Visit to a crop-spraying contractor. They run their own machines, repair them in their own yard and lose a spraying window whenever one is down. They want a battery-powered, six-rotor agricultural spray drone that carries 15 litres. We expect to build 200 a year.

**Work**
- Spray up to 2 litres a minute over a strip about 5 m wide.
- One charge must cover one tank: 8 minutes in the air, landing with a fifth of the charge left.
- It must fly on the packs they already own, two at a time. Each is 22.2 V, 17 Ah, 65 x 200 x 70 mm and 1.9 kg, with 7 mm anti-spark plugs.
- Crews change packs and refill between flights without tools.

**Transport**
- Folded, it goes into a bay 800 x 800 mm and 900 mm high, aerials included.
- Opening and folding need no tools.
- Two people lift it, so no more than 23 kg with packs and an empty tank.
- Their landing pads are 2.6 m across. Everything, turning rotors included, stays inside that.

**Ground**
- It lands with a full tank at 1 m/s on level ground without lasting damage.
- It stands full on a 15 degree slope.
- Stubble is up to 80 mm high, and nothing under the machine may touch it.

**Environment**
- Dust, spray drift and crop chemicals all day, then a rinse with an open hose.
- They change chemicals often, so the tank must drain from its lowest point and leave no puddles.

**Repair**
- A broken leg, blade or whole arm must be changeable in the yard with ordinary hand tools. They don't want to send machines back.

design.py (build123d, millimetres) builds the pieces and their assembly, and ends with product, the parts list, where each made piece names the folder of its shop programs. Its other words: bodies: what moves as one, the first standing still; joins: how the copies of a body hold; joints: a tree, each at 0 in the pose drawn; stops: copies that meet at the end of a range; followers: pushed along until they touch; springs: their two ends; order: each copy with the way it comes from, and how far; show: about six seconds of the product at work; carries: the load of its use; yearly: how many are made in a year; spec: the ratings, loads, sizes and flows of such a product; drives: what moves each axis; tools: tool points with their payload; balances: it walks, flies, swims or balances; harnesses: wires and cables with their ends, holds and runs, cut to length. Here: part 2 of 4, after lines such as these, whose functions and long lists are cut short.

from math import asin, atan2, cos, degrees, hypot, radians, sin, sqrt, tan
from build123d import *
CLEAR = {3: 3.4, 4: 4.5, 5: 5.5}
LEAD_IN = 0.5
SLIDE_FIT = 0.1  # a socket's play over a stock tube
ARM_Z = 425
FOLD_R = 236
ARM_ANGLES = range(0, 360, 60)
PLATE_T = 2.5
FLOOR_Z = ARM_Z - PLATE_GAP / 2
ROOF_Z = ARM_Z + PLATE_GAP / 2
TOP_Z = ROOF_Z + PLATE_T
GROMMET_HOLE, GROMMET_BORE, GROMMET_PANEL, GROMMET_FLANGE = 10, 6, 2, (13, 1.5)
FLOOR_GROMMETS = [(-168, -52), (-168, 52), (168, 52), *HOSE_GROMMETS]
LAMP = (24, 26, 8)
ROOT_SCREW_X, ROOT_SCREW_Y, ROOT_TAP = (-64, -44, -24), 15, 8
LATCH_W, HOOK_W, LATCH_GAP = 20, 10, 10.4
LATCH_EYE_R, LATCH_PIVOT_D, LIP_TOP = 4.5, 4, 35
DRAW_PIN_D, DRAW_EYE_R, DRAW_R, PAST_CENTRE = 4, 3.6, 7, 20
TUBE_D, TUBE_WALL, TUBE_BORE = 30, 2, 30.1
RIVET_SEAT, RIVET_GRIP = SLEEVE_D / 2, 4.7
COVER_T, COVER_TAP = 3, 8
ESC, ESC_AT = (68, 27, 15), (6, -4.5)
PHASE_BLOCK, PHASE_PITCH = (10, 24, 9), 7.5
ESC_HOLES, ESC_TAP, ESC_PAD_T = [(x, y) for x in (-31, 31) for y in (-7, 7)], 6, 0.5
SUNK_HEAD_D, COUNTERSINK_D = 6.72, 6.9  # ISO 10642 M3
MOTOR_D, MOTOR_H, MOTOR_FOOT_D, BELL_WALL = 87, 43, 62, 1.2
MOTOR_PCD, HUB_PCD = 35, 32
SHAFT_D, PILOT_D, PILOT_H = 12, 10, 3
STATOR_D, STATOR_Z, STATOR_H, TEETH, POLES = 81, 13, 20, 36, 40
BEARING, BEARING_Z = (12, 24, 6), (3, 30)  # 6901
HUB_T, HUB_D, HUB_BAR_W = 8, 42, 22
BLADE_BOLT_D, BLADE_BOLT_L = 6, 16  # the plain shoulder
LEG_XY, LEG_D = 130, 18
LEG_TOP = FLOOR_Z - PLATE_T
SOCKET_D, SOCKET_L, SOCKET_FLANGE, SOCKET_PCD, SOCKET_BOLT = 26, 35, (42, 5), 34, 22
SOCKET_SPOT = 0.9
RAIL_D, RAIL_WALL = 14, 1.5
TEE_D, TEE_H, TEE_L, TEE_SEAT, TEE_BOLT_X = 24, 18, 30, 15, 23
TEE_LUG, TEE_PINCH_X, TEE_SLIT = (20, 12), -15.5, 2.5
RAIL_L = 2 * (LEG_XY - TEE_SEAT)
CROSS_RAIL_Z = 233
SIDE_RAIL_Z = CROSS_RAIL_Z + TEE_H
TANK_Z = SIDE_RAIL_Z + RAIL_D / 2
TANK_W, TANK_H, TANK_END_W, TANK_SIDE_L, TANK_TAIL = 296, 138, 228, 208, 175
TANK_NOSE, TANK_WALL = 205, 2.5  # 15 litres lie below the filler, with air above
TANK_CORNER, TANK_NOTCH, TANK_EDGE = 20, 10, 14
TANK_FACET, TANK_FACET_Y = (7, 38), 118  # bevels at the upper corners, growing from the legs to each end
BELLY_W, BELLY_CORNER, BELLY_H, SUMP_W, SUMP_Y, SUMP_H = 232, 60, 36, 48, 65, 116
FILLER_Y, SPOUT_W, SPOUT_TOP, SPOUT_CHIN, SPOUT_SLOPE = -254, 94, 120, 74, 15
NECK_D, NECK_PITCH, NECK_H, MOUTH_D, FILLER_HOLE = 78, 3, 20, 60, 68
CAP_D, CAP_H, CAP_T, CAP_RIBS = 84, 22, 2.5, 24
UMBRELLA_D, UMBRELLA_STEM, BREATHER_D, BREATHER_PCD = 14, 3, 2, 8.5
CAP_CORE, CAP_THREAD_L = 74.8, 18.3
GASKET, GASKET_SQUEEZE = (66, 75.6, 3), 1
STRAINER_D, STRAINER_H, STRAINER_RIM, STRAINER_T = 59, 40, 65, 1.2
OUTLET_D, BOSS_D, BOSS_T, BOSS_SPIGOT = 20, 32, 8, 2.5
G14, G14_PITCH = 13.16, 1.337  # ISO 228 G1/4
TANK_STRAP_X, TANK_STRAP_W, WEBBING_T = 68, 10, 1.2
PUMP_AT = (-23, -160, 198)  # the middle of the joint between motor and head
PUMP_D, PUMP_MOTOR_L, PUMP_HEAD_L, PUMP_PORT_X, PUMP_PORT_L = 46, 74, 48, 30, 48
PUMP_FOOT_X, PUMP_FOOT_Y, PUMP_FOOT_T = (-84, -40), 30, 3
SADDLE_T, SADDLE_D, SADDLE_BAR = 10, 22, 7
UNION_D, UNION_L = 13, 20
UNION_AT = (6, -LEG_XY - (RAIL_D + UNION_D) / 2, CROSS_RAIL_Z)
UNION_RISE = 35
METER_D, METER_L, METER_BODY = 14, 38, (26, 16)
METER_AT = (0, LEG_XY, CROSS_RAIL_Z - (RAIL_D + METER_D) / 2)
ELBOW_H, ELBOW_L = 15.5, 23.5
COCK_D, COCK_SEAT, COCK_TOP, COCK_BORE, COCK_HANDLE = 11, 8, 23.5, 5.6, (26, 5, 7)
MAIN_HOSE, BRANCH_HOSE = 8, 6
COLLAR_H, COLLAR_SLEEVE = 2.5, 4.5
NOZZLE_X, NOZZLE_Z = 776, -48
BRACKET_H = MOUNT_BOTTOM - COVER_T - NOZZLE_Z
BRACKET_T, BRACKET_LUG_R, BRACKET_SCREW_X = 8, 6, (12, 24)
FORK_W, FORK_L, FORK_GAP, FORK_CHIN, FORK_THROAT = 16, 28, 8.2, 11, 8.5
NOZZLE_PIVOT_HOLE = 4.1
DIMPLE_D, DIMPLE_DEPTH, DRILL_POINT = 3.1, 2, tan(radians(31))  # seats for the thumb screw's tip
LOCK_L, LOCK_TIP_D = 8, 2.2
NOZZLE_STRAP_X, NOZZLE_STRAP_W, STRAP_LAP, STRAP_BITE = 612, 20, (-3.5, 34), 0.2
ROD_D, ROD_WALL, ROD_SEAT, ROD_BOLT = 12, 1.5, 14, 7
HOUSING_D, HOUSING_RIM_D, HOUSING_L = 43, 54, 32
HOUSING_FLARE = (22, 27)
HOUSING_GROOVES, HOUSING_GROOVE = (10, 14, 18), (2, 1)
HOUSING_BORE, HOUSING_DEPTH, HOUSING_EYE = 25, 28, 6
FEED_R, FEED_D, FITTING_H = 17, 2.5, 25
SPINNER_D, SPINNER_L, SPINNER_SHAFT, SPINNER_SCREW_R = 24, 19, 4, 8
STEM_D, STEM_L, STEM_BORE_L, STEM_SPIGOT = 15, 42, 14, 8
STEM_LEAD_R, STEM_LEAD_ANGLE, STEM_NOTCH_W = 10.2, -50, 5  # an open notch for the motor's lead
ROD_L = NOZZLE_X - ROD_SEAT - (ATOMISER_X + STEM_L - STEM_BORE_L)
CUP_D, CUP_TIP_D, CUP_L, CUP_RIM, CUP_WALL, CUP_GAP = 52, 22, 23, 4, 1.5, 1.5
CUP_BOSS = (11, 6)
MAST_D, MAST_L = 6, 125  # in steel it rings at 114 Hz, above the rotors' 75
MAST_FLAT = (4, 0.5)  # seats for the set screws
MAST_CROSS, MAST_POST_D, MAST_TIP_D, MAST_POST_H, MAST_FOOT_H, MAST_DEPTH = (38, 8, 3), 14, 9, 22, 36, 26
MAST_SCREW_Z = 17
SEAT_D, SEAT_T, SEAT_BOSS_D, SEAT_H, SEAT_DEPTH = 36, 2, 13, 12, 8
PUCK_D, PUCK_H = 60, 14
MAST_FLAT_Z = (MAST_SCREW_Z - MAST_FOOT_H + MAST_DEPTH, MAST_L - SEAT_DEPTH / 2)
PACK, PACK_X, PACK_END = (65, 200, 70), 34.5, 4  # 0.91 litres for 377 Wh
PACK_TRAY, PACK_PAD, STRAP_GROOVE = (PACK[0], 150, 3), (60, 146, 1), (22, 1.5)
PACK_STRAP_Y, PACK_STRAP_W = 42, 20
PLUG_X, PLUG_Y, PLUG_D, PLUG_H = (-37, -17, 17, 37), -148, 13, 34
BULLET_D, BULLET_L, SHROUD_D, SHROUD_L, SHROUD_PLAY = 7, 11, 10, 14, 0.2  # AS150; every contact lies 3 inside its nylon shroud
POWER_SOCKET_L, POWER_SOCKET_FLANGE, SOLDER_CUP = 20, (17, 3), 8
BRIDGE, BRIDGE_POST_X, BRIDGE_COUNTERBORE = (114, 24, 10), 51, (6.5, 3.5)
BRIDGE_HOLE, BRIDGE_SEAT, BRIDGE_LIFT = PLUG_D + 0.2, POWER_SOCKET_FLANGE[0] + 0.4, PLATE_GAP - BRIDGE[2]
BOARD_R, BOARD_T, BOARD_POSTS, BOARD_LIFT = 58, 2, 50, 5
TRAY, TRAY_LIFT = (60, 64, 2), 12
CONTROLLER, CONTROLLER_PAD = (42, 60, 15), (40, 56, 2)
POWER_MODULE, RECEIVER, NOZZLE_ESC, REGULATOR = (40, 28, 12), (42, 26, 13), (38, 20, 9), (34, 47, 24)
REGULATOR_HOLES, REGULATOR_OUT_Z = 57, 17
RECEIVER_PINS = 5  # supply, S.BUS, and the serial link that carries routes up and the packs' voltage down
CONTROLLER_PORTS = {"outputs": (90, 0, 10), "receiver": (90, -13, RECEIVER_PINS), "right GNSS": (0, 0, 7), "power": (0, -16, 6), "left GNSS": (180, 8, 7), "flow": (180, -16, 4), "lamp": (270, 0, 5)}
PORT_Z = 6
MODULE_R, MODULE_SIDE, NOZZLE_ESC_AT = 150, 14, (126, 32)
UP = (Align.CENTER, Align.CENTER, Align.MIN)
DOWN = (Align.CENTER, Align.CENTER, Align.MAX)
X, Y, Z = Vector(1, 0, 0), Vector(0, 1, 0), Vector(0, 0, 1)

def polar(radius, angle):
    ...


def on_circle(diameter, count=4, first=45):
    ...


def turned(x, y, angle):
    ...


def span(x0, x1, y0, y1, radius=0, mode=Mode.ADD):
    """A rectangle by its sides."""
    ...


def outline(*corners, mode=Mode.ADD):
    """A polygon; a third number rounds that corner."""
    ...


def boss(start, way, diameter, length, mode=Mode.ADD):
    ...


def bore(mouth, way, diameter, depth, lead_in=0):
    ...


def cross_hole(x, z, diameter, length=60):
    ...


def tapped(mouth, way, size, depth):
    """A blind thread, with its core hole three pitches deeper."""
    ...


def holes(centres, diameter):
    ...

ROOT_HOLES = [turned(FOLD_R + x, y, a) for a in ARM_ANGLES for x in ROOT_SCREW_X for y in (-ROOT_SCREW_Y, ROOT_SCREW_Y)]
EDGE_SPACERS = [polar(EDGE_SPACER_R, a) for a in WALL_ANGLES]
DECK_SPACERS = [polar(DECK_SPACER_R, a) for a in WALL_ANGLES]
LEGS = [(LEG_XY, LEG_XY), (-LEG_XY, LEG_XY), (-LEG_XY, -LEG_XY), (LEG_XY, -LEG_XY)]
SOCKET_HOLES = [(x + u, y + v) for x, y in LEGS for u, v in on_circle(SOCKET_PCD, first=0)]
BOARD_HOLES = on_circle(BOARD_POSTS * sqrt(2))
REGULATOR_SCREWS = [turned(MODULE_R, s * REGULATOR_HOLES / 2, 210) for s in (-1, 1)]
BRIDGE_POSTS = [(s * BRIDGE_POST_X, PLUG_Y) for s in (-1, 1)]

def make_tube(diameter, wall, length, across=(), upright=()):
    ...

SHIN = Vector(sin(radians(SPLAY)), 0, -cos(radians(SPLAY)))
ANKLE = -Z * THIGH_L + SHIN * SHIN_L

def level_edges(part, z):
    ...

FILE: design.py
def tank_body(inset=0):
    """The tank's outside, or with an inset the room in it."""
    fall = (SUMP_H - BELLY_H) / ((BELLY_W - SUMP_W) / 2)
    knee = -BELLY_H + inset * (sqrt(1 + fall**2) - fall)
    with BuildPart() as belly:  # hangs between the rails and drains to the sump
        for y, z, width, corner in ((0, 10, BELLY_W, BELLY_CORNER), (0, knee, BELLY_W, BELLY_CORNER), (SUMP_Y, inset - SUMP_H, SUMP_W + 1.2 * inset, 20)):
            with BuildSketch(Plane.XY.offset(z)), Locations((0, y)):
                RectangleRounded(width - 2 * inset, width - 2 * inset, corner - inset)
        loft(ruled=True)
        fillet(level_edges(belly, knee), 10 - inset)
    with BuildPart() as spout:
        with BuildSketch():
            with Locations((0, FILLER_Y / 2)):
                SlotCenterToCenter(-FILLER_Y, SPOUT_W - 2 * inset, rotation=90)
            span(-SPOUT_W, SPOUT_W, 20 - TANK_TAIL, SPOUT_W, mode=Mode.SUBTRACT)
        extrude(amount=SPOUT_TOP - inset)
        split(bisect_by=Plane((0, FILLER_Y - SPOUT_W / 2, SPOUT_CHIN), z_dir=Z.rotate(Axis.X, -SPOUT_SLOPE)).offset(inset))
        top, chin = (spout.faces().sort_by(Axis.Z)[k].edges().sort_by(Axis.Y)[:-1] for k in (-1, 0))
        fillet(top + chin, 6 - inset)
    with BuildPart() as body:
        with BuildSketch(Plane.XY.offset(inset)) as plan:  # the corners are notched for the legs
            Rectangle(TANK_W - 2 * inset, TANK_SIDE_L - 2 * inset)
            span(inset - TANK_END_W / 2, TANK_END_W / 2 - inset, inset - TANK_TAIL, TANK_NOSE - inset)
            fillet(plan.vertices().sort_by_distance((0, 0, 0))[4:], TANK_CORNER - inset)
            fillet(plan.vertices().sort_by_distance((0, 0, 0))[:4], TANK_NOTCH + inset)
        extrude(amount=TANK_H - 2 * inset)
        fillet(level_edges(body, inset) + level_edges(body, TANK_H - inset), TANK_EDGE - inset)
        for way, reach in ((1, TANK_NOSE), (-1, TANK_TAIL)):
            for side in (1, -1):
                start = (side * (TANK_END_W / 2 - TANK_FACET[0] / 2), way * TANK_FACET_Y, TANK_H - TANK_FACET[0] / 2)
                growth = (TANK_FACET[1] - TANK_FACET[0]) / (reach - TANK_FACET_Y)
                with Locations(Plane(start, x_dir=(-side * growth / 2, way, -growth / 2), z_dir=(side, way * growth, 1)).offset(-inset)):
                    Box(120, 90, 30, align=(Align.MIN, Align.CENTER, Align.MIN), mode=Mode.SUBTRACT)
        add([belly.part, spout.part])
        for axis, k in ((Axis.Z, 0), (Axis.Y, -1)):  # roots of belly and spout
            pierced = body.faces().filter_by(axis).filter_by(lambda f: len(f.inner_wires()) > 0).sort_by(axis)
            fillet(pierced[k].inner_wires()[0].edges(), 3 + inset)
    return body.part


def make_tank():
    outside, room = tank_body(), tank_body(TANK_WALL)
    with BuildPart() as tank:
        add(outside)
        add(room, mode=Mode.SUBTRACT)
        bore((0, FILLER_Y, SPOUT_TOP), -Z, FILLER_HOLE, 2 * TANK_WALL)
        bore((0, SUMP_Y, -SUMP_H), Z, OUTLET_D, 2 * TANK_WALL)
    return tank.part


def make_filler_neck():
    spigot = FILLER_HOLE / 2 - 0.1
    with BuildPart() as neck:
        with BuildSketch(Plane.XZ):
            outline((MOUTH_D / 2, -BOSS_SPIGOT), (spigot, -BOSS_SPIGOT), (spigot, 0), (NECK_D / 2, 0), (NECK_D / 2, NECK_H), (MOUTH_D / 2, NECK_H))
        revolve()
    return neck.part


def make_tank_cap(as_moulded=False):
    mouth, foot = (CAP_CORE / 2 - 0.1, CAP_CORE / 2 - 0.4) if as_moulded else (CAP_CORE / 2,) * 2
    with BuildPart() as cap:
        with BuildSketch(Plane.XZ):
            outline((mouth, 0), (CAP_D / 2, 0), (CAP_D / 2 - 0.6, CAP_H, 2.5), (0, CAP_H), (0, CAP_H - CAP_T), (foot, CAP_H - CAP_T))
        revolve()
        with PolarLocations(CAP_D / 2 - 0.8, CAP_RIBS):  # grip ribs
            Cone(1.8, 1.3, CAP_H - 4, align=UP)
        if not as_moulded:
            bore((0, 0, 0), Z, NECK_D, CAP_THREAD_L)
        bore((0, 0, 0), Z, UMBRELLA_STEM, CAP_H)
        for at in on_circle(BREATHER_PCD):  # under the umbrella valve
            bore((*at, 0), Z, BREATHER_D, CAP_H)
    return cap.part


def make_ring(inside, outside, thickness):
    with BuildPart() as ring:
        with BuildSketch():
            Circle(outside / 2)
            Circle(inside / 2, mode=Mode.SUBTRACT)
        extrude(amount=thickness)
    return ring.part


def make_cap_gasket():
    return make_ring(*GASKET)


def make_strainer():
    radius, t = STRAINER_D / 2, STRAINER_T
    with BuildPart() as strainer:
        with BuildSketch(Plane.XZ):
            outline((0, -STRAINER_H), (radius - 3, -STRAINER_H), (radius, 0), (STRAINER_RIM / 2, 0), (STRAINER_RIM / 2, t), (radius - t, t), (radius - 3 - t, t - STRAINER_H), (0, t - STRAINER_H))
        revolve()
        with BuildSketch(Plane.XY.offset(-STRAINER_H)):
            with PolarLocations(radius - 9, 30):
                Rectangle(22, 0.8)
        extrude(amount=STRAINER_H / 2, mode=Mode.SUBTRACT)
    return strainer.part


def make_outlet_boss():
    spigot = OUTLET_D / 2 - 0.05
    with BuildPart() as outlet:
        with BuildSketch(Plane.XZ):
            outline((G14 / 2, -BOSS_T), (BOSS_D / 2, -BOSS_T), (BOSS_D / 2, 0), (spigot, 0), (spigot, BOSS_SPIGOT - LEAD_IN), (spigot - LEAD_IN, BOSS_SPIGOT), (G14 / 2, BOSS_SPIGOT))
        revolve()
    return outlet.part


# Nozzle rod and atomiser

ROD_HOLES = [(ROD_BOLT, CLEAR[3]), (ROD_L - ROD_BOLT, CLEAR[3])]
STEM_BOLT_Z = STEM_BORE_L - STEM_L - ROD_BOLT


def make_nozzle_bracket():
    stop, foot = FORK_W / 2, BRACKET_H - 7
    with BuildPart() as bracket:
        with BuildSketch(Plane.XZ):  # the shoulders beside the lug stop the rod, stowed and hanging
            outline((-13, stop), (FORK_CHIN, stop), (19, foot, 3), (30, foot, 2), (30, BRACKET_H), (6, BRACKET_H), (-2, stop + 4, 4), (-13, stop + 3, 1.5))
            Circle(BRACKET_LUG_R)
            span(-5, 5, 0, stop)
            holes([(-5.2, stop - 2.2), (5.2, stop - 2.2)], 4.4)
            holes([(0, 0)], NOZZLE_PIVOT_HOLE)
        extrude(amount=BRACKET_T / 2, both=True)
        for x in BRACKET_SCREW_X:
            tapped((x, 0, BRACKET_H), -Z, 3, COVER_TAP)
        cone = DIMPLE_D / 2 * DRILL_POINT
        for out in (-Z, X):  # dimples, stowed and hanging
            bore(out * BRACKET_LUG_R, -out, DIMPLE_D, DIMPLE_DEPTH - cone)
            with Locations(Plane(out * (BRACKET_LUG_R - DIMPLE_DEPTH + cone), z_dir=-out)):
                Cone(DIMPLE_D / 2, 0, cone, align=UP, mode=Mode.SUBTRACT)
    return bracket.part


def make_nozzle_fork():
    half = FORK_W / 2
    with BuildPart() as fork:
        with BuildSketch(Plane.XZ):
            outline((-FORK_L, -half), (-12, -half, 6), (-7, -FORK_CHIN, 3), (half, -FORK_CHIN), (half, half, half + 1), (-FORK_L, half))
        extrude(amount=half, both=True)
        with BuildSketch(Plane.XY.offset(-BRACKET_LUG_R - 0.2)):
            span(-FORK_THROAT, FORK_W, -FORK_GAP / 2, FORK_GAP / 2, 2.1)
        extrude(amount=FORK_W, mode=Mode.SUBTRACT)
        bore((-FORK_L, 0, 0), X, ROD_D + SLIDE_FIT, FORK_L - ROD_SEAT, LEAD_IN)
        cross_hole(0, 0, NOZZLE_PIVOT_HOLE)
        cross_hole(-ROD_SEAT - ROD_BOLT, 0, CLEAR[3])
        bore((0, 0, -FORK_CHIN), Z, 3, FORK_CHIN - BRACKET_LUG_R)
    return fork.part


def make_nozzle_rod():
    return make_tube(ROD_D, ROD_WALL, ROD_L, ROD_HOLES)


def make_atomiser_housing():
    radius, rim = HOUSING_D / 2, HOUSING_RIM_D / 2
    with BuildPart() as housing:
        with BuildSketch(Plane.XZ):
            outline((0, 0), (radius - 1, 0), (radius, 1), (radius, HOUSING_FLARE[0]), (rim, HOUSING_FLARE[1]), (rim, HOUSING_L), (0, HOUSING_L))
            for z in HOUSING_GROOVES:
                span(radius - HOUSING_GROOVE[1], rim, z, z + HOUSING_GROOVE[0], mode=Mode.SUBTRACT)
        revolve()
        bore((0, 0, 0), Z, HOUSING_BORE, HOUSING_DEPTH, LEAD_IN)
        bore((0, 0, 0), Z, HOUSING_EYE, HOUSING_L)
        bore((FEED_R, 0, 0), Z, FEED_D, HOUSING_L)  # the liquid's way to the cup
        tapped((FEED_R, 0, 0), Z, 5, 6)
        cross_hole(0, STEM_SPIGOT / 2, CLEAR[3])
        for side in (1, -1):
            bore((0, side * SPINNER_SCREW_R, HOUSING_DEPTH), Z, CLEAR[3], HOUSING_L)
    return housing.part


def make_atomiser_stem():
    spigot = HOUSING_BORE / 2 - 0.03
    with BuildPart() as stem:
        with BuildSketch(Plane.XZ):
            outline((0, -STEM_L), (STEM_D / 2, -STEM_L), (STEM_D / 2, 0, 0.4), (spigot, 0), (spigot, STEM_SPIGOT - LEAD_IN), (spigot - LEAD_IN, STEM_SPIGOT), (0, STEM_SPIGOT))
        revolve()
        bore((0, 0, -STEM_L), Z, ROD_D + SLIDE_FIT, STEM_BORE_L, LEAD_IN)
        cross_hole(0, STEM_BOLT_Z, CLEAR[3])
        with BuildSketch(), PolarLocations(STEM_LEAD_R + STEM_NOTCH_W / 2, 1, STEM_LEAD_ANGLE):
            SlotCenterToCenter(STEM_NOTCH_W, STEM_NOTCH_W)
        extrude(amount=STEM_SPIGOT, both=True, mode=Mode.SUBTRACT)
        for side in (1, -1):
            tapped((0, side * HOUSING_BORE / 2, STEM_SPIGOT / 2), -side * Y, 3, 8)
    return stem.part


CUP_OUTSIDE = [(CUP_D / 2, 0), (CUP_D / 2, CUP_RIM), (CUP_TIP_D / 2, CUP_L), (CUP_BOSS[0] / 2, CUP_L), (CUP_BOSS[0] / 2, CUP_L + CUP_BOSS[1] - LEAD_IN), (CUP_BOSS[0] / 2 - LEAD_IN, CUP_L + CUP_BOSS[1])]
CUP_INSIDE = [(CUP_D / 2 - CUP_WALL, 0), (CUP_D / 2 - CUP_WALL - 0.5, CUP_RIM), (CUP_TIP_D / 2, CUP_L - 2.5)]


def make_atomiser_cup():
    with BuildPart() as cup:
        with BuildSketch(Plane.XZ):
            outline(*CUP_OUTSIDE, (SPINNER_SHAFT / 2, CUP_OUTSIDE[-1][1]), (SPINNER_SHAFT / 2, CUP_INSIDE[-1][1]), *reversed(CUP_INSIDE))
        revolve()
        bore((0, 0, CUP_L + CUP_BOSS[1] / 2), -X, 3, CUP_BOSS[0])
    return cup.part


# Masts

def make_mast_foot():
    with BuildPart() as foot:
        with BuildSketch() as cross:
            Circle(MAST_POST_D / 2 + 2)
            for angle in (0, 90):
                SlotOverall(*MAST_CROSS[:2], rotation=angle)
            fillet(cross.vertices().sort_by_distance((0, 0, 0))[:8], 2.2)
            holes(on_circle(2 * ROOT_SCREW_Y, first=0), CLEAR[3])
        extrude(amount=MAST_CROSS[2])
        with BuildSketch(Plane.XZ):
            outline((0, 0), (MAST_POST_D / 2, 0), (MAST_POST_D / 2, MAST_POST_H), (MAST_TIP_D / 2, MAST_FOOT_H), (0, MAST_FOOT_H))
        revolve()
        bore((0, 0, MAST_FOOT_H), -Z, MAST_D + SLIDE_FIT, MAST_DEPTH, LEAD_IN)
        bore((0, 0, MAST_SCREW_Z), Y, 3, MAST_POST_D)
    return foot.part


def make_mast():
    with BuildPart() as mast:
        Cylinder(MAST_D / 2, MAST_L, align=UP)
        with Locations(*[(0, MAST_D / 2, z) for z in MAST_FLAT_Z]):
            Box(MAST_D, 2 * MAST_FLAT[1], MAST_FLAT[0], mode=Mode.SUBTRACT)
    return mast.part


def make_puck_seat():
    with BuildPart() as seat:
        with BuildSketch(Plane.XZ):
            outline((0, 0), (SEAT_BOSS_D / 2, 0), (SEAT_BOSS_D / 2, SEAT_H - SEAT_T, 1.5), (SEAT_D / 2, SEAT_H - SEAT_T), (SEAT_D / 2, SEAT_H), (0, SEAT_H))
        revolve()
        bore((0, 0, 0), Z, MAST_D + SLIDE_FIT, SEAT_DEPTH, LEAD_IN)
        bore((0, 0, SEAT_DEPTH / 2), Y, 3, SEAT_BOSS_D)
    return seat.part


# Bought units

def make_motor_base():
    with BuildPart() as base:
        with BuildSketch(Plane.XZ):
            outline((10.5, 0), (MOTOR_FOOT_D / 2, 0), (MOTOR_FOOT_D / 2 + 2, 4), (MOTOR_D / 2 - 3, 7), (MOTOR_D / 2 - 3, 8), (15, 8), (15, BEARING_Z[1] + BEARING[2]), (10.5, BEARING_Z[1] + BEARING[2]))
        revolve()
        bore((0, 0, 0), Z, BEARING[1], BEARING_Z[0] + BEARING[2])
        bore((0, 0, BEARING_Z[1]), Z, BEARING[1], BEARING[2])
        for x, y in on_circle(MOTOR_PCD):
            bore((x, y, 0), Z, 4, 7.5)
    return base.part


def make_motor_stator():
    with BuildPart() as stator:
        with BuildSketch(Plane.XY.offset(STATOR_Z)):
            Circle(29)
            with PolarLocations(STATOR_D / 2 - 6.1, TEETH):  # wound teeth
                Rectangle(12, 4.4)
            holes([(0, 0)], 30)
            holes(on_circle(44, 6), 10)
        extrude(amount=STATOR_H)
    return stator.part


def make_motor_bell():
    radius, shoulder = MOTOR_D / 2, BEARING_Z[1] + BEARING[2]
    with BuildPart() as bell:
        with BuildSketch(Plane.XZ):
            outline((0, 0.5), (SHAFT_D / 2, 0.5), (SHAFT_D / 2, shoulder), (7.5, shoulder), (7.5, shoulder + 1), (radius - BELL_WALL, shoulder + 1), (radius - BELL_WALL, 9), (radius, 9), (radius, MOTOR_H - 4, 2),
                    (HUB_D / 2, MOTOR_H), (PILOT_D / 2 - 0.02, MOTOR_H), (PILOT_D / 2 - 0.02, MOTOR_H + PILOT_H), (0, MOTOR_H + PILOT_H))
            span(5.75, 7, BEARING_Z[0] - 1.1, BEARING_Z[0], mode=Mode.SUBTRACT)  # DIN 471 groove
            span(radius - 0.4, radius + 1, shoulder - 2, shoulder - 1.2, mode=Mode.SUBTRACT)  # seam between steel ring and cap
        revolve()
        for x, y in on_circle(HUB_PCD):
            bore((x, y, MOTOR_H), -Z, 3, 5.5)
    return bell.part


def make_motor_magnets():
    with BuildPart() as magnets:
        with BuildSketch(Plane.XY.offset(STATOR_Z)):
            Circle(MOTOR_D / 2 - BELL_WALL)
            RegularPolygon(STATOR_D / 2 + 0.3, POLES, major_radius=False, mode=Mode.SUBTRACT)
        extrude(amount=STATOR_H)
    return magnets.part


def make_circlip():  # DIN 471, 12 mm
    with BuildPart() as clip:
        with BuildSketch():
            Circle(7.6)
            holes([(0, 0)], 11.5)
            span(0, 10, -1, 1, mode=Mode.SUBTRACT)
        extrude(amount=1)
    return clip.part


def side_of(size, angle, along=0, z=PORT_Z):
    """A place on a case's side; its z points out."""
    out = X.rotate(Axis.Z, angle)
    return Plane((*turned(size[angle // 90 % 2] / 2, along, angle), z), x_dir=Z.cross(out), z_dir=out)


def gh_socket(pins):  # JST GH
    return 1.25 * pins + 1.5, 4.4, 3


def make_case(size, radius=2, sockets=()):
    with BuildPart() as case:
        with BuildSketch():
            RectangleRounded(*size[:2], radius)
        extrude(amount=size[2])
        chamfer(case.edges().group_by(Axis.Z)[-1], 0.8)
        for mouth, opening in sockets:
            with Locations(mouth):
                Box(*opening, align=DOWN, mode=Mode.SUBTRACT)
    return case.part


def make_flight_controller():
    return make_case(CONTROLLER, 3, [(side_of(CONTROLLER, angle, along), gh_socket(pins)) for angle, along, pins in CONTROLLER_PORTS.values()])


def make_receiver():
    return make_case(RECEIVER, sockets=[(side_of(RECEIVER, 180), gh_socket(RECEIVER_PINS))])


def make_atomiser_controller():
    return make_case(NOZZLE_ESC, sockets=[(side_of(NOZZLE_ESC, 0, z=NOZZLE_ESC[2] / 2), (11.9, 5.7, 6))])  # MR30


PHASE_MOUTH = (ESC[0] / 2 - 1 - PHASE_BLOCK[0], 0, ESC[2] + PHASE_BLOCK[2] / 2)


def make_speed_controller():
    case = make_case(ESC)
    with BuildPart() as controller:
        add(case)
        with Locations((PHASE_MOUTH[0] + PHASE_BLOCK[0] / 2, 0, ESC[2])):
            Box(*PHASE_BLOCK, align=UP)
        for k in (-1, 0, 1):  # bullet sockets
            bore(Vector(PHASE_MOUTH) + Y * k * PHASE_PITCH, X, 3.5, 8)
        for at in ESC_HOLES:
            bore((*at, 0), Z, 3, ESC_TAP)
    return controller.part


def make_pump_regulator():
    case = make_case(REGULATOR, sockets=[(side_of(REGULATOR, 270, z=REGULATOR_OUT_Z), (10.4, 5.4, 6))])  # XT30
    with BuildPart() as regulator:
        add(case)
        with BuildSketch():
            SlotCenterToCenter(REGULATOR_HOLES, 10, rotation=90)
            holes([(0, s * REGULATOR_HOLES / 2) for s in (-1, 1)], CLEAR[3])
        extrude(amount=2.5)
    return regulator.part


def make_status_lamp():
    case = make_case(LAMP)
    with BuildPart() as lamp:
        add(case)
        with BuildSketch(Plane.XY.offset(LAMP[2] / 2)):  # seam of the case
            Rectangle(LAMP[0] + 2, LAMP[1] + 2)
            RectangleRounded(LAMP[0] - 0.8, LAMP[1] - 0.8, 1.6, mode=Mode.SUBTRACT)
        extrude(amount=0.6, mode=Mode.SUBTRACT)
    return lamp.part


def make_lamp_lens():
    with BuildPart() as lens:
        Cylinder(5, 2.5, align=UP)
        fillet(lens.edges().sort_by(Axis.Z)[-1], 2)
    return lens.part


def make_puck():
    with BuildPart() as puck:
        with BuildSketch(Plane.XZ):
            outline((0, 0), (PUCK_D / 2, 0, 2), (PUCK_D / 2, PUCK_H - 3, 4), (PUCK_D / 2 - 8, PUCK_H - 2), (PUCK_D / 2 - 10, PUCK_H, 2), (0, PUCK_H))
        revolve()
    return puck.part


def make_pack_block(length):
    with BuildPart() as block:
        with BuildSketch(Plane.XZ):
            span(-PACK[0] / 2, PACK[0] / 2, 0, PACK[2], 6)
        extrude(amount=length / 2, both=True)
    return block.part


def make_pack_strap():
    half, under, t = PACK[0] / 2, STRAP_GROOVE[1] - PACK_TRAY[2] - PACK_PAD[2], WEBBING_T
    with BuildPart() as strap:
        with BuildSketch(Plane.XZ):
            outline((-half - t, under - t, t), (half + t, under - t, t), (half + t, PACK[2] + t, 6 + t), (-half - t, PACK[2] + t, 6 + t))
            outline((-half, under), (half, under), (half, PACK[2], 6), (-half, PACK[2], 6), mode=Mode.SUBTRACT)
        extrude(amount=PACK_STRAP_W / 2, both=True)
    return strap.part


def male_contact(way):
    """A pin at the bottom of a well, which runs this way from the mating face."""
    bore((0, 0, 0), way, SHROUD_D + SHROUD_PLAY, SHROUD_L, LEAD_IN)
    boss(way * SHROUD_L, -way, BULLET_D, BULLET_L)


def female_contact(way):
    """A sprung sleeve inside a nylon nose, which stands this way on the mating face."""
    boss((0, 0, 0), way, SHROUD_D, SHROUD_L - SHROUD_PLAY)
    bore(way * (SHROUD_L - SHROUD_PLAY), -way, BULLET_D, SHROUD_L, LEAD_IN)


def make_power_plug(contact, way):  # AS150: female on a pack's red lead, male on its black one
    with BuildPart() as plug:
        with BuildSketch(Plane.XZ):
            outline((0, 0), (PLUG_D / 2, 0), (PLUG_D / 2, PLUG_H - 6), (PLUG_D / 2 - 2, PLUG_H), (0, PLUG_H))
            for z in range(12, 26, 4):
                span(PLUG_D / 2 - 0.5, PLUG_D, z, z + 1.5, mode=Mode.SUBTRACT)
        revolve()
        contact(way)
    return plug.part


def make_power_socket(contact, way):  # AS150: red is male, black female; z = 0 is flush with the roof
    with BuildPart() as socket:
        Cylinder(PLUG_D / 2, POWER_SOCKET_L, align=DOWN)
        boss((0, 0, -PLATE_T), -Z, *POWER_SOCKET_FLANGE)
        Cylinder(BULLET_D / 2, POWER_SOCKET_L + SOLDER_CUP, align=DOWN)  # shrink-sleeved after soldering
        contact(way)
    return socket.part


def make_umbrella_valve():  # its skirt lifts to let air in
    with BuildPart() as valve:
        with BuildSketch(Plane.XZ):
            outline((0, -1.5), (2, -1.5), (UMBRELLA_D / 2, -0.4), (UMBRELLA_D / 2, 0), (UMBRELLA_STEM / 2, 0), (UMBRELLA_STEM / 2, CAP_T), (UMBRELLA_STEM / 2 + 0.5, CAP_T), (0.8, CAP_T + 1.5), (0, CAP_T + 1.5))
        revolve()
    return valve.part


def make_grommet():  # the panel lies under z = 0
    rim, lip = GROMMET_FLANGE[0] / 2, GROMMET_FLANGE[1]
    with BuildPart() as grommet:
        with BuildSketch(Plane.XZ):
            span(GROMMET_BORE / 2, rim, -GROMMET_PANEL - lip, lip, 1)
            span(GROMMET_HOLE / 2, rim, -GROMMET_PANEL, 0, mode=Mode.SUBTRACT)
        revolve()
    return grommet.part


def make_tank_strap():
    t, rail_z = WEBBING_T, CROSS_RAIL_Z - TANK_Z
    with BuildPart() as strap:
        with BuildSketch(Plane.YZ):
            span(-TANK_TAIL - t, TANK_NOSE + t, -t, TANK_H + t, TANK_EDGE + t)
            span(-TANK_TAIL, TANK_NOSE, 0, TANK_H, TANK_EDGE, Mode.SUBTRACT)
            for s, corner in ((1, TANK_NOSE - TANK_EDGE), (-1, TANK_TAIL - TANK_EDGE)):  # each end runs down to a loop round its rail
                run, rise = corner - LEG_XY, TANK_EDGE - rail_z
                u, v = polar(1, degrees(atan2(rise, run) - asin((TANK_EDGE - RAIL_D / 2) / hypot(run, rise))) - 90)
                outline((0, TANK_EDGE), (s * corner, TANK_EDGE), (s * (corner + 30 * u), TANK_EDGE + 30 * v), (0, TANK_EDGE + 30 * v), mode=Mode.SUBTRACT)
                outline(*[(s * (corner + r * u), TANK_EDGE + r * v) for r in (TANK_EDGE, TANK_EDGE + t)],
                        *[(s * (LEG_XY + r * u), rail_z + r * v) for r in (RAIL_D / 2 + t - 0.1, RAIL_D / 2 - 0.1)])
                with Locations((s * LEG_XY, rail_z)):
                    Circle(RAIL_D / 2 + t)
                    Circle(RAIL_D / 2, mode=Mode.SUBTRACT)
        extrude(amount=TANK_STRAP_W / 2, both=True)
    return strap.part


def make_band(first_d, second_d, apart, thickness, width, between=None):
    """A strap or tie drawn tight round two tubes, or the stretch of it between two depths."""
    lean = degrees(asin((first_d - second_d) / 2 / apart))
    with BuildPart() as band:
        with BuildSketch():
            for grow, mode in ((thickness, Mode.ADD), (0, Mode.SUBTRACT)):
                (ax, ay), (bx, by) = polar(first_d / 2 + grow, 90 - lean), polar(second_d / 2 + grow, 90 - lean)
                with BuildLine():
                    ThreePointArc((ax, ay), (-first_d / 2 - grow, 0), (ax, -ay))
                    Line((ax, -ay), (apart + bx, -by))
                    ThreePointArc((apart + bx, -by), (apart + second_d / 2 + grow, 0), (apart + bx, by))
                    Line((apart + bx, by), (ax, ay))
                make_face(mode=mode)
            if between:
                span(*between, -first_d, first_d, mode=Mode.INTERSECT)
        extrude(amount=width / 2, both=True)
    return band.part


def make_strap_anchor():
    return make_band(TUBE_D, STEM_D - 2 * WEBBING_T, -NOZZLE_Z, WEBBING_T, NOZZLE_STRAP_W, (-TUBE_D, STRAP_LAP[1]))


def make_nozzle_strap():
    return make_band(TUBE_D + 2 * (WEBBING_T - STRAP_BITE), STEM_D, -NOZZLE_Z, WEBBING_T, NOZZLE_STRAP_W, (STRAP_LAP[0], STEM_D - NOZZLE_Z))


PUMP_FOOT_Z = CROSS_RAIL_Z - SADDLE_D / 2 - PUMP_FOOT_T


def make_pump_motor():
    with BuildPart() as motor:
        with BuildSketch(Plane.YZ):
            RectangleRounded(PUMP_D, PUMP_D, 16)
        extrude(amount=-PUMP_MOTOR_L)
        chamfer(motor.edges().group_by(Axis.X)[0], 5)
        with BuildSketch(Plane.YZ):  # flange for the head
            RectangleRounded(PUMP_D + 2, PUMP_D + 2, 8)
        extrude(amount=-4)
        for side in (1, -1):  # ribs over the tie screws
            boss((0, side * (PUMP_D / 2 - 2), 0), -X, 7, PUMP_MOTOR_L - 6)
        with BuildSketch(Plane.XY.offset(PUMP_FOOT_Z - PUMP_AT[2])):  # feet
            with Locations(*[(x - PUMP_AT[0], 0) for x in PUMP_FOOT_X]):
                SlotCenterToCenter(2 * PUMP_FOOT_Y, 12, rotation=90)
                holes([(0, -PUMP_FOOT_Y), (0, PUMP_FOOT_Y)], CLEAR[4])
        extrude(amount=PUMP_FOOT_T)
        bore((0, 0, 0), -X, 29, 58)
        bore((0, 0, 0), -X, 5.05, 68)
    return motor.part


def make_pump_rotor():  # armature, shaft and eccentric
    with BuildPart() as rotor:
        boss((-67.9, 0, 0), X, 5, 80)
        boss((-52, 0, 0), X, 28, 44)
        boss((6.1, 0, 1.5), X, 16, 8)
    return rotor.part

def make_pump_head():
    with BuildPart() as head:
        with BuildSketch(Plane.YZ):
            RectangleRounded(PUMP_D, PUMP_D, 7)
        extrude(amount=PUMP_HEAD_L)
        with BuildSketch(Plane.YZ.offset(17)):  # the seam at the diaphragm
            Rectangle(PUMP_D + 2, PUMP_D + 2)
            RectangleRounded(PUMP_D - 2, PUMP_D - 2, 6, mode=Mode.SUBTRACT)
        extrude(amount=1, mode=Mode.SUBTRACT)
        for at in on_circle(PUMP_D + 4):  # heads of the cover's screws
            boss((PUMP_HEAD_L, *at), X, 5.5, 2)
            bore((PUMP_HEAD_L + 2, *at), -X, 2.5, 1.2)
        boss((PUMP_PORT_X, -32, 0), Y, 20, 64)
        for side in (1, -1):
            bore((PUMP_PORT_X, side * 32, 0), -side * Y, 5, 28)
        bore((0, 0, 0), X, 5.05, 6)
        bore((6, 0, 0), X, 30, 10)
    return head.part


def make_pump_switch():
    with BuildPart() as switch:
        with BuildSketch(Plane.YZ.offset(PUMP_HEAD_L)):
            RectangleRounded(26, 28, 4)
        extrude(amount=16)
        boss((PUMP_HEAD_L, 0, 0), X, 7, 20)
        for side in (1, -1):  # ribs over its screws
            boss((PUMP_HEAD_L, side * 13, 0), X, 5, 14)
    return switch.part


def make_atomiser_motor():
    with BuildPart() as motor:
        Cylinder(SPINNER_D / 2, SPINNER_L, align=UP)
        bore((0, 0, 3), Z, 12, 11)
        bore((0, 0, 1), Z, SPINNER_SHAFT + 0.02, SPINNER_L)
        for side in (1, -1):
            bore((0, side * SPINNER_SCREW_R, SPINNER_L), -Z, 3, 5)
    return motor.part


def make_atomiser_rotor():
    tip = SPINNER_L + HOUSING_L - HOUSING_DEPTH + CUP_GAP + CUP_L + CUP_BOSS[1]
    with BuildPart() as rotor:
        boss((0, 0, 1.1), Z, SPINNER_SHAFT - 0.02, tip - 1.1)
        boss((0, 0, 3.1), Z, 11.4, 10.8)
        with Locations((-SPINNER_SHAFT / 2, 0, tip)):  # flat for the set screw
            Box(1, SPINNER_SHAFT, 8, align=DOWN, mode=Mode.SUBTRACT)
    return rotor.part


def make_collar(hose):
    with BuildPart() as collar:
        Cylinder(hose / 2 + 3, COLLAR_H, align=UP)
        Cylinder(hose / 2 + 1, COLLAR_SLEEVE, align=DOWN)
        Hole(hose / 2 + 0.1)
    return collar.part


def make_pump_port():
    with BuildPart() as port:
        Cylinder(8, PUMP_PORT_L - 32, align=UP)
        Hole(2.5)
        bore((0, 0, PUMP_PORT_L - 32), -Z, MAIN_HOSE + 2, COLLAR_SLEEVE)
    return port.part


def make_union_tee():
    with BuildPart() as union:
        for way in (X, -X, Z):
            boss((0, 0, 0), way, UNION_D - 0.4 * (way == Z), UNION_L)
        boss(Z * UNION_L, -Z, UNION_D + 2, 12)
        for way, hose in ((X, BRANCH_HOSE), (-X, BRANCH_HOSE), (Z, MAIN_HOSE)):
            bore((0, 0, 0), way, 4 - 0.2 * (way == Z), UNION_L)
            bore(way * UNION_L, -way, hose + 2, COLLAR_SLEEVE)
    return union.part


def make_flow_meter():
    with BuildPart() as meter:
        boss((-METER_L + 12, 0, 0), X, METER_D, 2 * METER_L - 24)
        boss((-METER_L, 0, 0), X, 6.5, 2 * METER_L)  # barbs for the hose's 6 mm bore
        boss((0, 0, 6), -Z, METER_BODY[0], METER_BODY[1] + 6)
        bore((-METER_L, 0, 0), X, 4.5, 2 * METER_L)
    return meter.part


def make_elbow():  # body of the stop cock: push-in, G1/4 to 8 mm
    with BuildPart() as elbow:
        with BuildSketch():
            RegularPolygon(8, 6, major_radius=False)
        extrude(amount=5.5)
        Cylinder(G14 / 2, 7, align=DOWN)
        Cylinder(7.5, COCK_TOP, align=UP)
        boss((0, 0, ELBOW_H), X, 14, ELBOW_L)
        bore((0, 0, -7), Z, 6, COCK_SEAT + 7)
        bore((0, 0, COCK_SEAT), Z, COCK_D, COCK_TOP)
        bore((0, 0, ELBOW_H), X, COCK_BORE, ELBOW_L)
    return elbow.part


def make_cock_plug():  # a quarter turn shuts the tank off; with the hose pulled, it drains the tank
    with BuildPart() as plug:
        boss((0, 0, COCK_SEAT), Z, COCK_D - 0.04, COCK_TOP - COCK_SEAT)
        boss((0, 0, COCK_TOP), Z, 15, 2)
        with BuildSketch(Plane.XY.offset(COCK_TOP)):
            SlotOverall(*COCK_HANDLE[:2])
        extrude(amount=COCK_HANDLE[2])
        bore((0, 0, COCK_SEAT), Z, 6, ELBOW_H - COCK_SEAT + 3)
        bore((0, 0, ELBOW_H), X, COCK_BORE, COCK_D)
    return plug.part


def make_inlet_fitting():  # push-in, M5 to 6 mm; its check valve stops the tank siphoning
    with BuildPart() as fitting:
        with BuildSketch():
            RegularPolygon(6, 6, major_radius=False, rotation=30)
        extrude(amount=4)
        Cylinder(2.5, 4, align=DOWN)
        Cylinder(5.9, FITTING_H - COLLAR_H, align=UP)
        Cylinder(5, FITTING_H, align=UP)
        bore((0, 0, -4), Z, FEED_D, FITTING_H + 4)
    return fitting.part


# Standard parts

def make_screw(standard, d, length):
    head_d, head_h, key = {"ISO4762": {3: (5.5, 3, 2.5), 4: (7, 4, 3)}, "ISO7380": {3: (5.7, 1.65, 2), 4: (7.6, 2.2, 2.5)}, "ISO10642": {3: (SUNK_HEAD_D, 0, 2)}, "ISO4026": {3: (3, 0, 1.5)}}[standard][d]
    tip = 0.12 * d
    with BuildPart() as screw:
        with BuildSketch(Plane.XZ):
            outline((0, 0), (0, -length), (d / 2 - tip, -length), (d / 2, tip - length), (d / 2, 0))
            if standard == "ISO4762":
                span(0, head_d / 2, 0, head_h)
            if standard == "ISO10642":
                outline((0, 0), (head_d / 2, 0), (0, -head_d / 2))
            if standard == "ISO7380":
                with BuildLine():
                    Polyline((0.6 * key, head_h), (0, head_h), (0, 0), (head_d / 2, 0), (head_d / 2, 0.15 * head_h))
                    RadiusArc((0.6 * key, head_h), (head_d / 2, 0.15 * head_h), 0.6 * head_d)
                make_face()
        revolve()
        with BuildSketch(Plane.XY.offset(head_h)):
            RegularPolygon(key / 2, 6, major_radius=False)
        extrude(amount=-0.55 * (head_h or d), mode=Mode.SUBTRACT)
    return screw.part


# Shoulder and its length, thread and its length, head and its height, key
SHOULDER_SCREWS = {"Latch pivot": (LATCH_PIVOT_D, LATCH_W, 3, 5.5, 7, 3, 2.5), "Blade bolt": (BLADE_BOLT_D, BLADE_BOLT_L, 5, 7, 10, 4.5, 3)}


def make_shoulder_screw(d, length, size, thread_l, head_d, head_h, key):
    shank, tip = d / 2 - 0.02, -length - thread_l
    with BuildPart() as screw:
        with BuildSketch(Plane.XZ):
            outline((0, head_h), (head_d / 2, head_h, 0.5), (head_d / 2, 0), (shank, 0), (shank, -length), (size / 2, -length), (size / 2, tip + LEAD_IN), (size / 2 - LEAD_IN, tip), (0, tip))
        revolve()
        with BuildSketch(Plane.XY.offset(head_h)):
            RegularPolygon(key / 2, 6, major_radius=False)
        extrude(amount=-0.55 * head_h, mode=Mode.SUBTRACT)
    return screw.part


def make_disc_springs(inside, outside, thickness, height, count=1):
    """Stacked face to face; the first stands on its outer rim."""
    land, cone = 0.2, height / count - thickness
    section = [(outside / 2, 0), (outside / 2, thickness), (inside / 2 + land, thickness + cone), (inside / 2, thickness + cone), (inside / 2, cone), (outside / 2 - land, 0)]
    with BuildPart() as stack:
        with BuildSketch(Plane.XZ):
            for k in range(count):
                outline(*[(r, (k + k % 2) * height / count + (-1)**k * z) for r, z in section])
        revolve()
    return stack.part


def make_lock_nut(d):  # ISO 10511
    flats, hexagon, height = {3: (5.5, 2.4, 4), 4: (7, 3.2, 5), 5: (8, 4.7, 6.2)}[d]
    with BuildPart() as nut:
        with BuildSketch():
            RegularPolygon(flats / 2, 6, major_radius=False)
        extrude(amount=hexagon)
        Cylinder(0.46 * flats, height, align=UP)
        bore((0, 0, 0), Z, d, height)
    return nut.part


def make_standoff(length):
    with BuildPart() as standoff:
        with BuildSketch():
            RegularPolygon(2.75, 6, major_radius=False)
        extrude(amount=length)
        bore((0, 0, length), -Z, 3, min(8, length))
        bore((0, 0, 0), Z, 3, min(8, length))
    return standoff.part


def make_blind_rivet(d):
    with BuildPart() as rivet:
        with BuildSketch(Plane.XZ):
            outline((0, 0.1 * d), (0.3 * d, 0.1 * d), (0.3 * d, 0.42 * d), (0.7 * d, 0.36 * d, d), (1.05 * d, 0.15 * d), (1.05 * d, 0), (d / 2, 0), (d / 2, -RIVET_GRIP),
                    (0.72 * d, -RIVET_GRIP - 0.1 * d), (0.72 * d, -RIVET_GRIP - 0.5 * d), (0.5 * d, -RIVET_GRIP - 0.8 * d), (0, -RIVET_GRIP - 0.8 * d))
        revolve()
    return rivet.part


def make_dowel():  # ISO 8734
    with BuildPart() as dowel:
        Cylinder(DRAW_PIN_D / 2, LATCH_W, align=UP)
        chamfer(dowel.edges().filter_by(GeomType.CIRCLE), 0.3)
    return dowel.part


def make_e_clip(groove, outside, thickness):  # DIN 6799
    with BuildPart() as clip:
        with BuildSketch():
            Circle(outside / 2)
            holes([(0, 0)], groove)
            span(0, outside, -0.41 * groove, 0.41 * groove, mode=Mode.SUBTRACT)
        extrude(amount=thickness)
    return clip.part


def make_thumb_screw():  # DIN 464
    with BuildPart() as screw:
        Cylinder(1.5, LOCK_L, align=DOWN)
        chamfer(screw.edges().sort_by(Axis.Z)[0], 1.5 - LOCK_TIP_D / 2)
        Cylinder(3, 5, align=UP)
        boss((0, 0, 5), Z, 12, 2.5)
    return screw.part


# Where each copy sits, what it moves with, and when it is fitted

PLACES, SCREW_SIZES, BODIES = {}, {}, {"frame": []}
JOINS, JOINTS, STOPS, FOLLOWERS, SPRINGS, DRIVES, ORDER = [], [], [], [], [], [], []
WORLD = Location()


def point(frame, x=0, y=0, z=0):
    return [round(v, 3) for v in (frame * Pos(x, y, z)).position]


def heading(frame, way):
    return [round(v, 6) for v in (frame * Pos(way)).position - frame.position]


def facing(frame, origin, way, x_way=None):
    return frame * Plane(origin, x_dir=x_way, z_dir=way).location


def copy(piece, place, body="frame"):
    PLACES.setdefault(piece, []).append(place)
    name = f"{piece}-{len(PLACES[piece])}"
    BODIES.setdefault(body, []).append(name)
    return name


def put(steps, names, way=None, travel=40, frame=WORLD, **how):
    names = [names] if isinstance(names, str) else names
    steps.append({"put": names, **({"from": heading(frame, way), "travel": travel} if way else {}), **how})
    return names[0] if len(names) == 1 else names


def fit(steps, piece, frame, seats, way, body="frame", travel=20):
    """Copies that come in along their own axes."""
    return put(steps, [copy(piece, facing(frame, seat, way), body) for seat in seats], way, travel, frame)


def screws(steps, kind, d, length, frame, seats, way, body="frame"):
    """Screws in tapped metal take medium thread-locker."""
    piece = f"{kind} screw M{d}x{length}"
    SCREW_SIZES[piece] = ({"Cap": "ISO4762", "Button": "ISO7380", "Countersunk": "ISO10642", "Set": "ISO4026"}[kind], d, length)
    return fit(steps, piece, frame, seats, way, body, length + 1)


def bolt(steps, kind, d, length, frame, middle, way, grip, body="frame"):
    """A screw right through, with a lock nut."""
    screw = screws(steps, kind, d, length, frame, [Vector(middle) + way * (grip / 2)], way, body)
    fit(steps, f"Lock nut M{d}", frame, [Vector(middle) - way * (grip / 2)], -way, body, length - grip + 1)
    return screw


def pivot_bolt(steps, piece, frame, head, way, body="frame"):
    """A shoulder screw; its lock nut is drawn tight on the shoulder."""
    _, length, size, thread_l, *_ = SHOULDER_SCREWS[piece]
    fit(steps, piece, frame, [head], way, body, length + thread_l + 1)
    fit(steps, f"Lock nut M{size}", frame, [Vector(head) - way * length], -way, body, thread_l + 1)


def group(name, steps, into=ORDER):
    into.append({"group": name, "steps": steps})
    return "@" + name


def hinge(name, on, frame, origin, axis, **more):
    JOINTS.append({"name": name, "type": "hinge", "on": on, "moves": name, "at": point(frame, *origin), "axis": heading(frame, axis), **more})


def stops(joint, between, *angles):
    STOPS.extend({"joint": joint, "at": angle, "between": between} for angle in angles)


def taken_off(name, on, frame, origin, way, travel):
    JOINTS.append({"name": name, "type": "slide", "on": on, "moves": name, "at": point(frame, *origin), "axis": heading(frame, way), "range": [0, travel], "loose": True})


ARMS = [Rot(0, 0, a) * Pos(0, 0, ARM_Z) for a in ARM_ANGLES]
LEG_FRAMES = [Pos(x, y, LEG_TOP) * Rot(0, 0, 45 + 90 * k) for k, (x, y) in enumerate(LEGS)]
TANK_FRAME, PUMP_FRAME = Pos(0, 0, TANK_Z), Pos(PUMP_AT)
UNION_FRAME = Pos(UNION_AT) * Rot(90 - UNION_RISE, 0, 0)
ELBOW_FRAME = facing(TANK_FRAME, (0, SUMP_Y, -SUMP_H - BOSS_T), -Z, X)
BOARD_Z = FLOOR_Z + BOARD_LIFT
TRAY_Z = BOARD_Z + BOARD_T + TRAY_LIFT
CONTROLLER_Z = TRAY_Z + TRAY[2] + CONTROLLER_PAD[2]
PACK_Z = TOP_Z + PLATE_T + PACK_TRAY[2] + PACK_PAD[2]
SEAT_Z = MAST_FOOT_H - MAST_DEPTH + MAST_L - SEAT_DEPTH
BALANCE_PLUGS = [Pos(s * 55, -126, TOP_Z) for s in (-1, 1)]
POLE_X = {"Red": PLUG_X[::2], "Black": PLUG_X[1::2]}


def bay(angle):
    """The floor between two arms; x runs outward."""
    return Rot(0, 0, angle) * Pos(0, 0, FLOOR_Z)


def lay_rail(name, piece, angle, z):
    steps, side = [], Rot(0, 0, angle) * Pos(0, -LEG_XY, z)
    rail = put(steps, copy(piece, side * Pos(-RAIL_L / 2, 0, 0)))
    for s in (-1, 1):
        tee_frame = side * Pos(s * LEG_XY, 0, 0) * Rot(0, 0, 90 + s * 90) * Rot(90 - s * 90, 0, 0)
        tee = put(steps, copy("Rail tee", tee_frame), s * X, 20, side)
        bolt(steps, "Button", 3, 25, tee_frame, (TEE_BOLT_X, 0, 0), -Y, TEE_H)
        screws(steps, "Cap", 3, 12, tee_frame, [(TEE_PINCH_X, TEE_LUG[1] / 2, 0)], Y)
        JOINS.append([tee, f"Leg-{LEGS.index(tuple(point(tee_frame)[:2])) + 1}", "clamp"])
    if name == "tail rail":
        for x in reversed(PUMP_FOOT_X):
            saddle = copy("Pump saddle", side * Pos(x, 0, 0) * Rot(0, 0, -90))
            steps.insert(len(PLACES["Pump saddle"]), {"put": [saddle], "from": [-1, 0, 0], "travel": 90})
        motor, head, switch = (copy(n, PUMP_FRAME) for n in ("Pump motor", "Pump head", "Pump switch"))
        ports = [copy(n, facing(PUMP_FRAME, (PUMP_PORT_X, s * y, 0), s * Y)) for n, y in (("Pump port", 32), ("Pump collar", PUMP_PORT_L)) for s in (-1, 1)]
        rotor = copy("Pump rotor", PUMP_FRAME, "pump")
        put(steps, [motor, head, switch, *ports, rotor], -Z)
        screws(steps, "Cap", 4, 10, WORLD, [(x, PUMP_AT[1] - PUMP_FOOT_Y, PUMP_FOOT_Z) for x in PUMP_FOOT_X], -Z)
        for x in PUMP_FOOT_X:
            bolt(steps, "Cap", 4, 35, side, (x, 0, -PUMP_FOOT_T / 2), -Z, SADDLE_D + PUMP_FOOT_T)
        hinge("pump", "frame", PUMP_FRAME, (0, 0, 0), X)
        DRIVES.append({"joint": "pump", "by": [motor, rotor], "rated": 0.12, "peak": 0.25, "speed": 18000})
        collars = [copy(piece, facing(UNION_FRAME, way * UNION_L, way)) for piece, way in (("Hose tee collar", X), ("Hose tee collar", -X), ("Hose tee inlet collar", Z))]
        tied = put(steps, [copy("Hose tee", UNION_FRAME), *collars], -Y)[0]
        ties = [copy("Tee tie", facing(WORLD, (UNION_AT[0] + s * 13, -LEG_XY, z), X, -Y)) for s in (-1, 1)]
    if name == "nose rail":
        tied = put(steps, copy("Flow meter", Pos(METER_AT)), -Z)
        ties = [copy("Meter tie", facing(WORLD, (s * 22, LEG_XY, z), X, -Z)) for s in (-1, 1)]
    if z == CROSS_RAIL_Z:
        put(steps, ties, in_place="tied")
        JOINS.extend([tie, other, "tie"] for tie in ties for other in (rail, tied))
    return group(name, steps)


def lay_landing_gear():
    put(ORDER, lay_rail("tail rail", "Pump rail", 0, CROSS_RAIL_Z))
    legs = [copy("Leg", frame) for frame in LEG_FRAMES]
    put(ORDER, legs[2:], -Z, 200)
    put(ORDER, lay_rail("right rail", "Rail", 90, SIDE_RAIL_Z), Z, 180)
    put(ORDER, lay_rail("left rail", "Rail", 270, SIDE_RAIL_Z), Z, 180)
    put(ORDER, lay_rail("nose rail", "Rail", 180, CROSS_RAIL_Z), Y)
    put(ORDER, legs[:2], -Z, 200)
    for leg, frame in zip(legs, LEG_FRAMES):
        JOINS.append([put(ORDER, copy("Foot", facing(frame, ANKLE, -SHIN)), SHIN, 20, frame), leg, "press"])


def lay_tank():
    steps = []
    tank = put(steps, copy("Tank", TANK_FRAME))
    JOINS.append([put(steps, copy("Outlet boss", TANK_FRAME * Pos(0, SUMP_Y, -SUMP_H)), -Z, 10), tank, "weld"])  # spin-welded
    JOINS.append([put(steps, copy("Filler neck", TANK_FRAME * Pos(0, FILLER_Y, SPOUT_TOP)), Z, 10), tank, "weld"])
    cock = put(steps, [copy("Outlet elbow", ELBOW_FRAME), copy("Cock plug", ELBOW_FRAME, "stop cock")], -Z, 10)
    hinge("stop cock", "frame", ELBOW_FRAME, (0, 0, 0), Z, range=[0, 90], holds_by=cock)
    put(ORDER, group("tank", steps), Z, 270)
    for s in (-1, 1):
        strap = put(ORDER, copy("Tank strap", TANK_FRAME * Pos(s * TANK_STRAP_X, 0, 0)), in_place="tied")
        JOINS.extend([strap, other, "tie"] for other in (tank, "Pump rail-1", "Rail-3"))


def lay_floor():
    steps, under = [], FLOOR_Z - PLATE_T
    plate = put(steps, copy("Bottom plate", Pos(0, 0, under)))
    put(steps, [copy("Leg socket", frame) for frame in LEG_FRAMES], -Z)
    screws(steps, "Button", 3, 8, WORLD, [(*at, FLOOR_Z) for at in SOCKET_HOLES], Z)
    put(steps, [copy("Joint root", arm * Pos(FOLD_R, 0, 0)) for arm in ARMS], Z)
    fit(steps, "Frame spacer", WORLD, [(*at, FLOOR_Z) for at in EDGE_SPACERS + DECK_SPACERS], Z)
    screws(steps, "Button", 3, 8, WORLD, [(*at, under) for at in ROOT_HOLES + EDGE_SPACERS + DECK_SPACERS], -Z)
    JOINS.extend([grommet, plate, "snap"] for grommet in fit(steps, "Grommet", WORLD, [(*at, under + GROMMET_PANEL) for at in FLOOR_GROMMETS], Z))
    fit(steps, "Board spacer", WORLD, [(*at, FLOOR_Z) for at in BOARD_HOLES], Z)
    screws(steps, "Button", 3, 14, WORLD, [(*at, under) for at in BOARD_HOLES], -Z)
    put(steps, copy("Distribution board", Pos(0, 0, BOARD_Z)), Z)
    fit(steps, "Tray standoff", WORLD, [(*at, BOARD_Z + BOARD_T) for at in BOARD_HOLES], Z)
    fit(steps, "Bridge standoff", WORLD, [(*at, FLOOR_Z) for at in BRIDGE_POSTS], Z)
    screws(steps, "Button", 3, 8, WORLD, [(*at, under) for at in BRIDGE_POSTS], -Z)
    put(steps, copy("Socket bridge", Pos(0, PLUG_Y, FLOOR_Z + BRIDGE_LIFT)), Z)
    screws(steps, "Cap", 3, 12, WORLD, [(*at, ROOF_Z - BRIDGE_COUNTERBORE[1]) for at in BRIDGE_POSTS], Z)
    for colour, places in POLE_X.items():
        fit(steps, f"{colour} socket", WORLD, [(x, PLUG_Y, TOP_Z) for x in places], Z, travel=30)
    put(steps, copy("Pump regulator", bay(210) * Pos(MODULE_R, 0, 0)), Z)
    for at in REGULATOR_SCREWS:
        bolt(steps, "Button", 3, 10, WORLD, (*at, FLOOR_Z), -Z, 2 * PLATE_T)
    modules = [("Atomiser controller", bay(90 - s * 90) * Pos(NOZZLE_ESC_AT[0], s * NOZZLE_ESC_AT[1], 0)) for s in (1, -1)]
    for piece, place in modules + [(piece, bay(s * 30) * Pos(MODULE_R, s * MODULE_SIDE, 0)) for piece, s in (("Receiver", 1), ("Power module", -1))]:
        JOINS.append([put(steps, copy(piece, place), Z), plate, "glue"])  # foam tape
    tray = put(steps, copy("Controller tray", Pos(0, 0, TRAY_Z)), Z)
    screws(steps, "Button", 3, 6, WORLD, [(*at, TRAY_Z + TRAY[2]) for at in BOARD_HOLES], Z)
    pad = put(steps, copy("Controller pad", Pos(0, 0, TRAY_Z + TRAY[2])), Z)
    controller = put(steps, copy("Flight controller", Pos(0, 0, CONTROLLER_Z)), Z)
    JOINS.extend([[pad, tray, "glue"], [controller, pad, "glue"]])  # adhesive film on both faces
    put(ORDER, group("floor", steps), Z, 60)
    for frame in LEG_FRAMES:
        screws(ORDER, "Button", 4, 25, frame, [(SOCKET_D / 2 - SOCKET_SPOT, 0, -SOCKET_BOLT)], X)
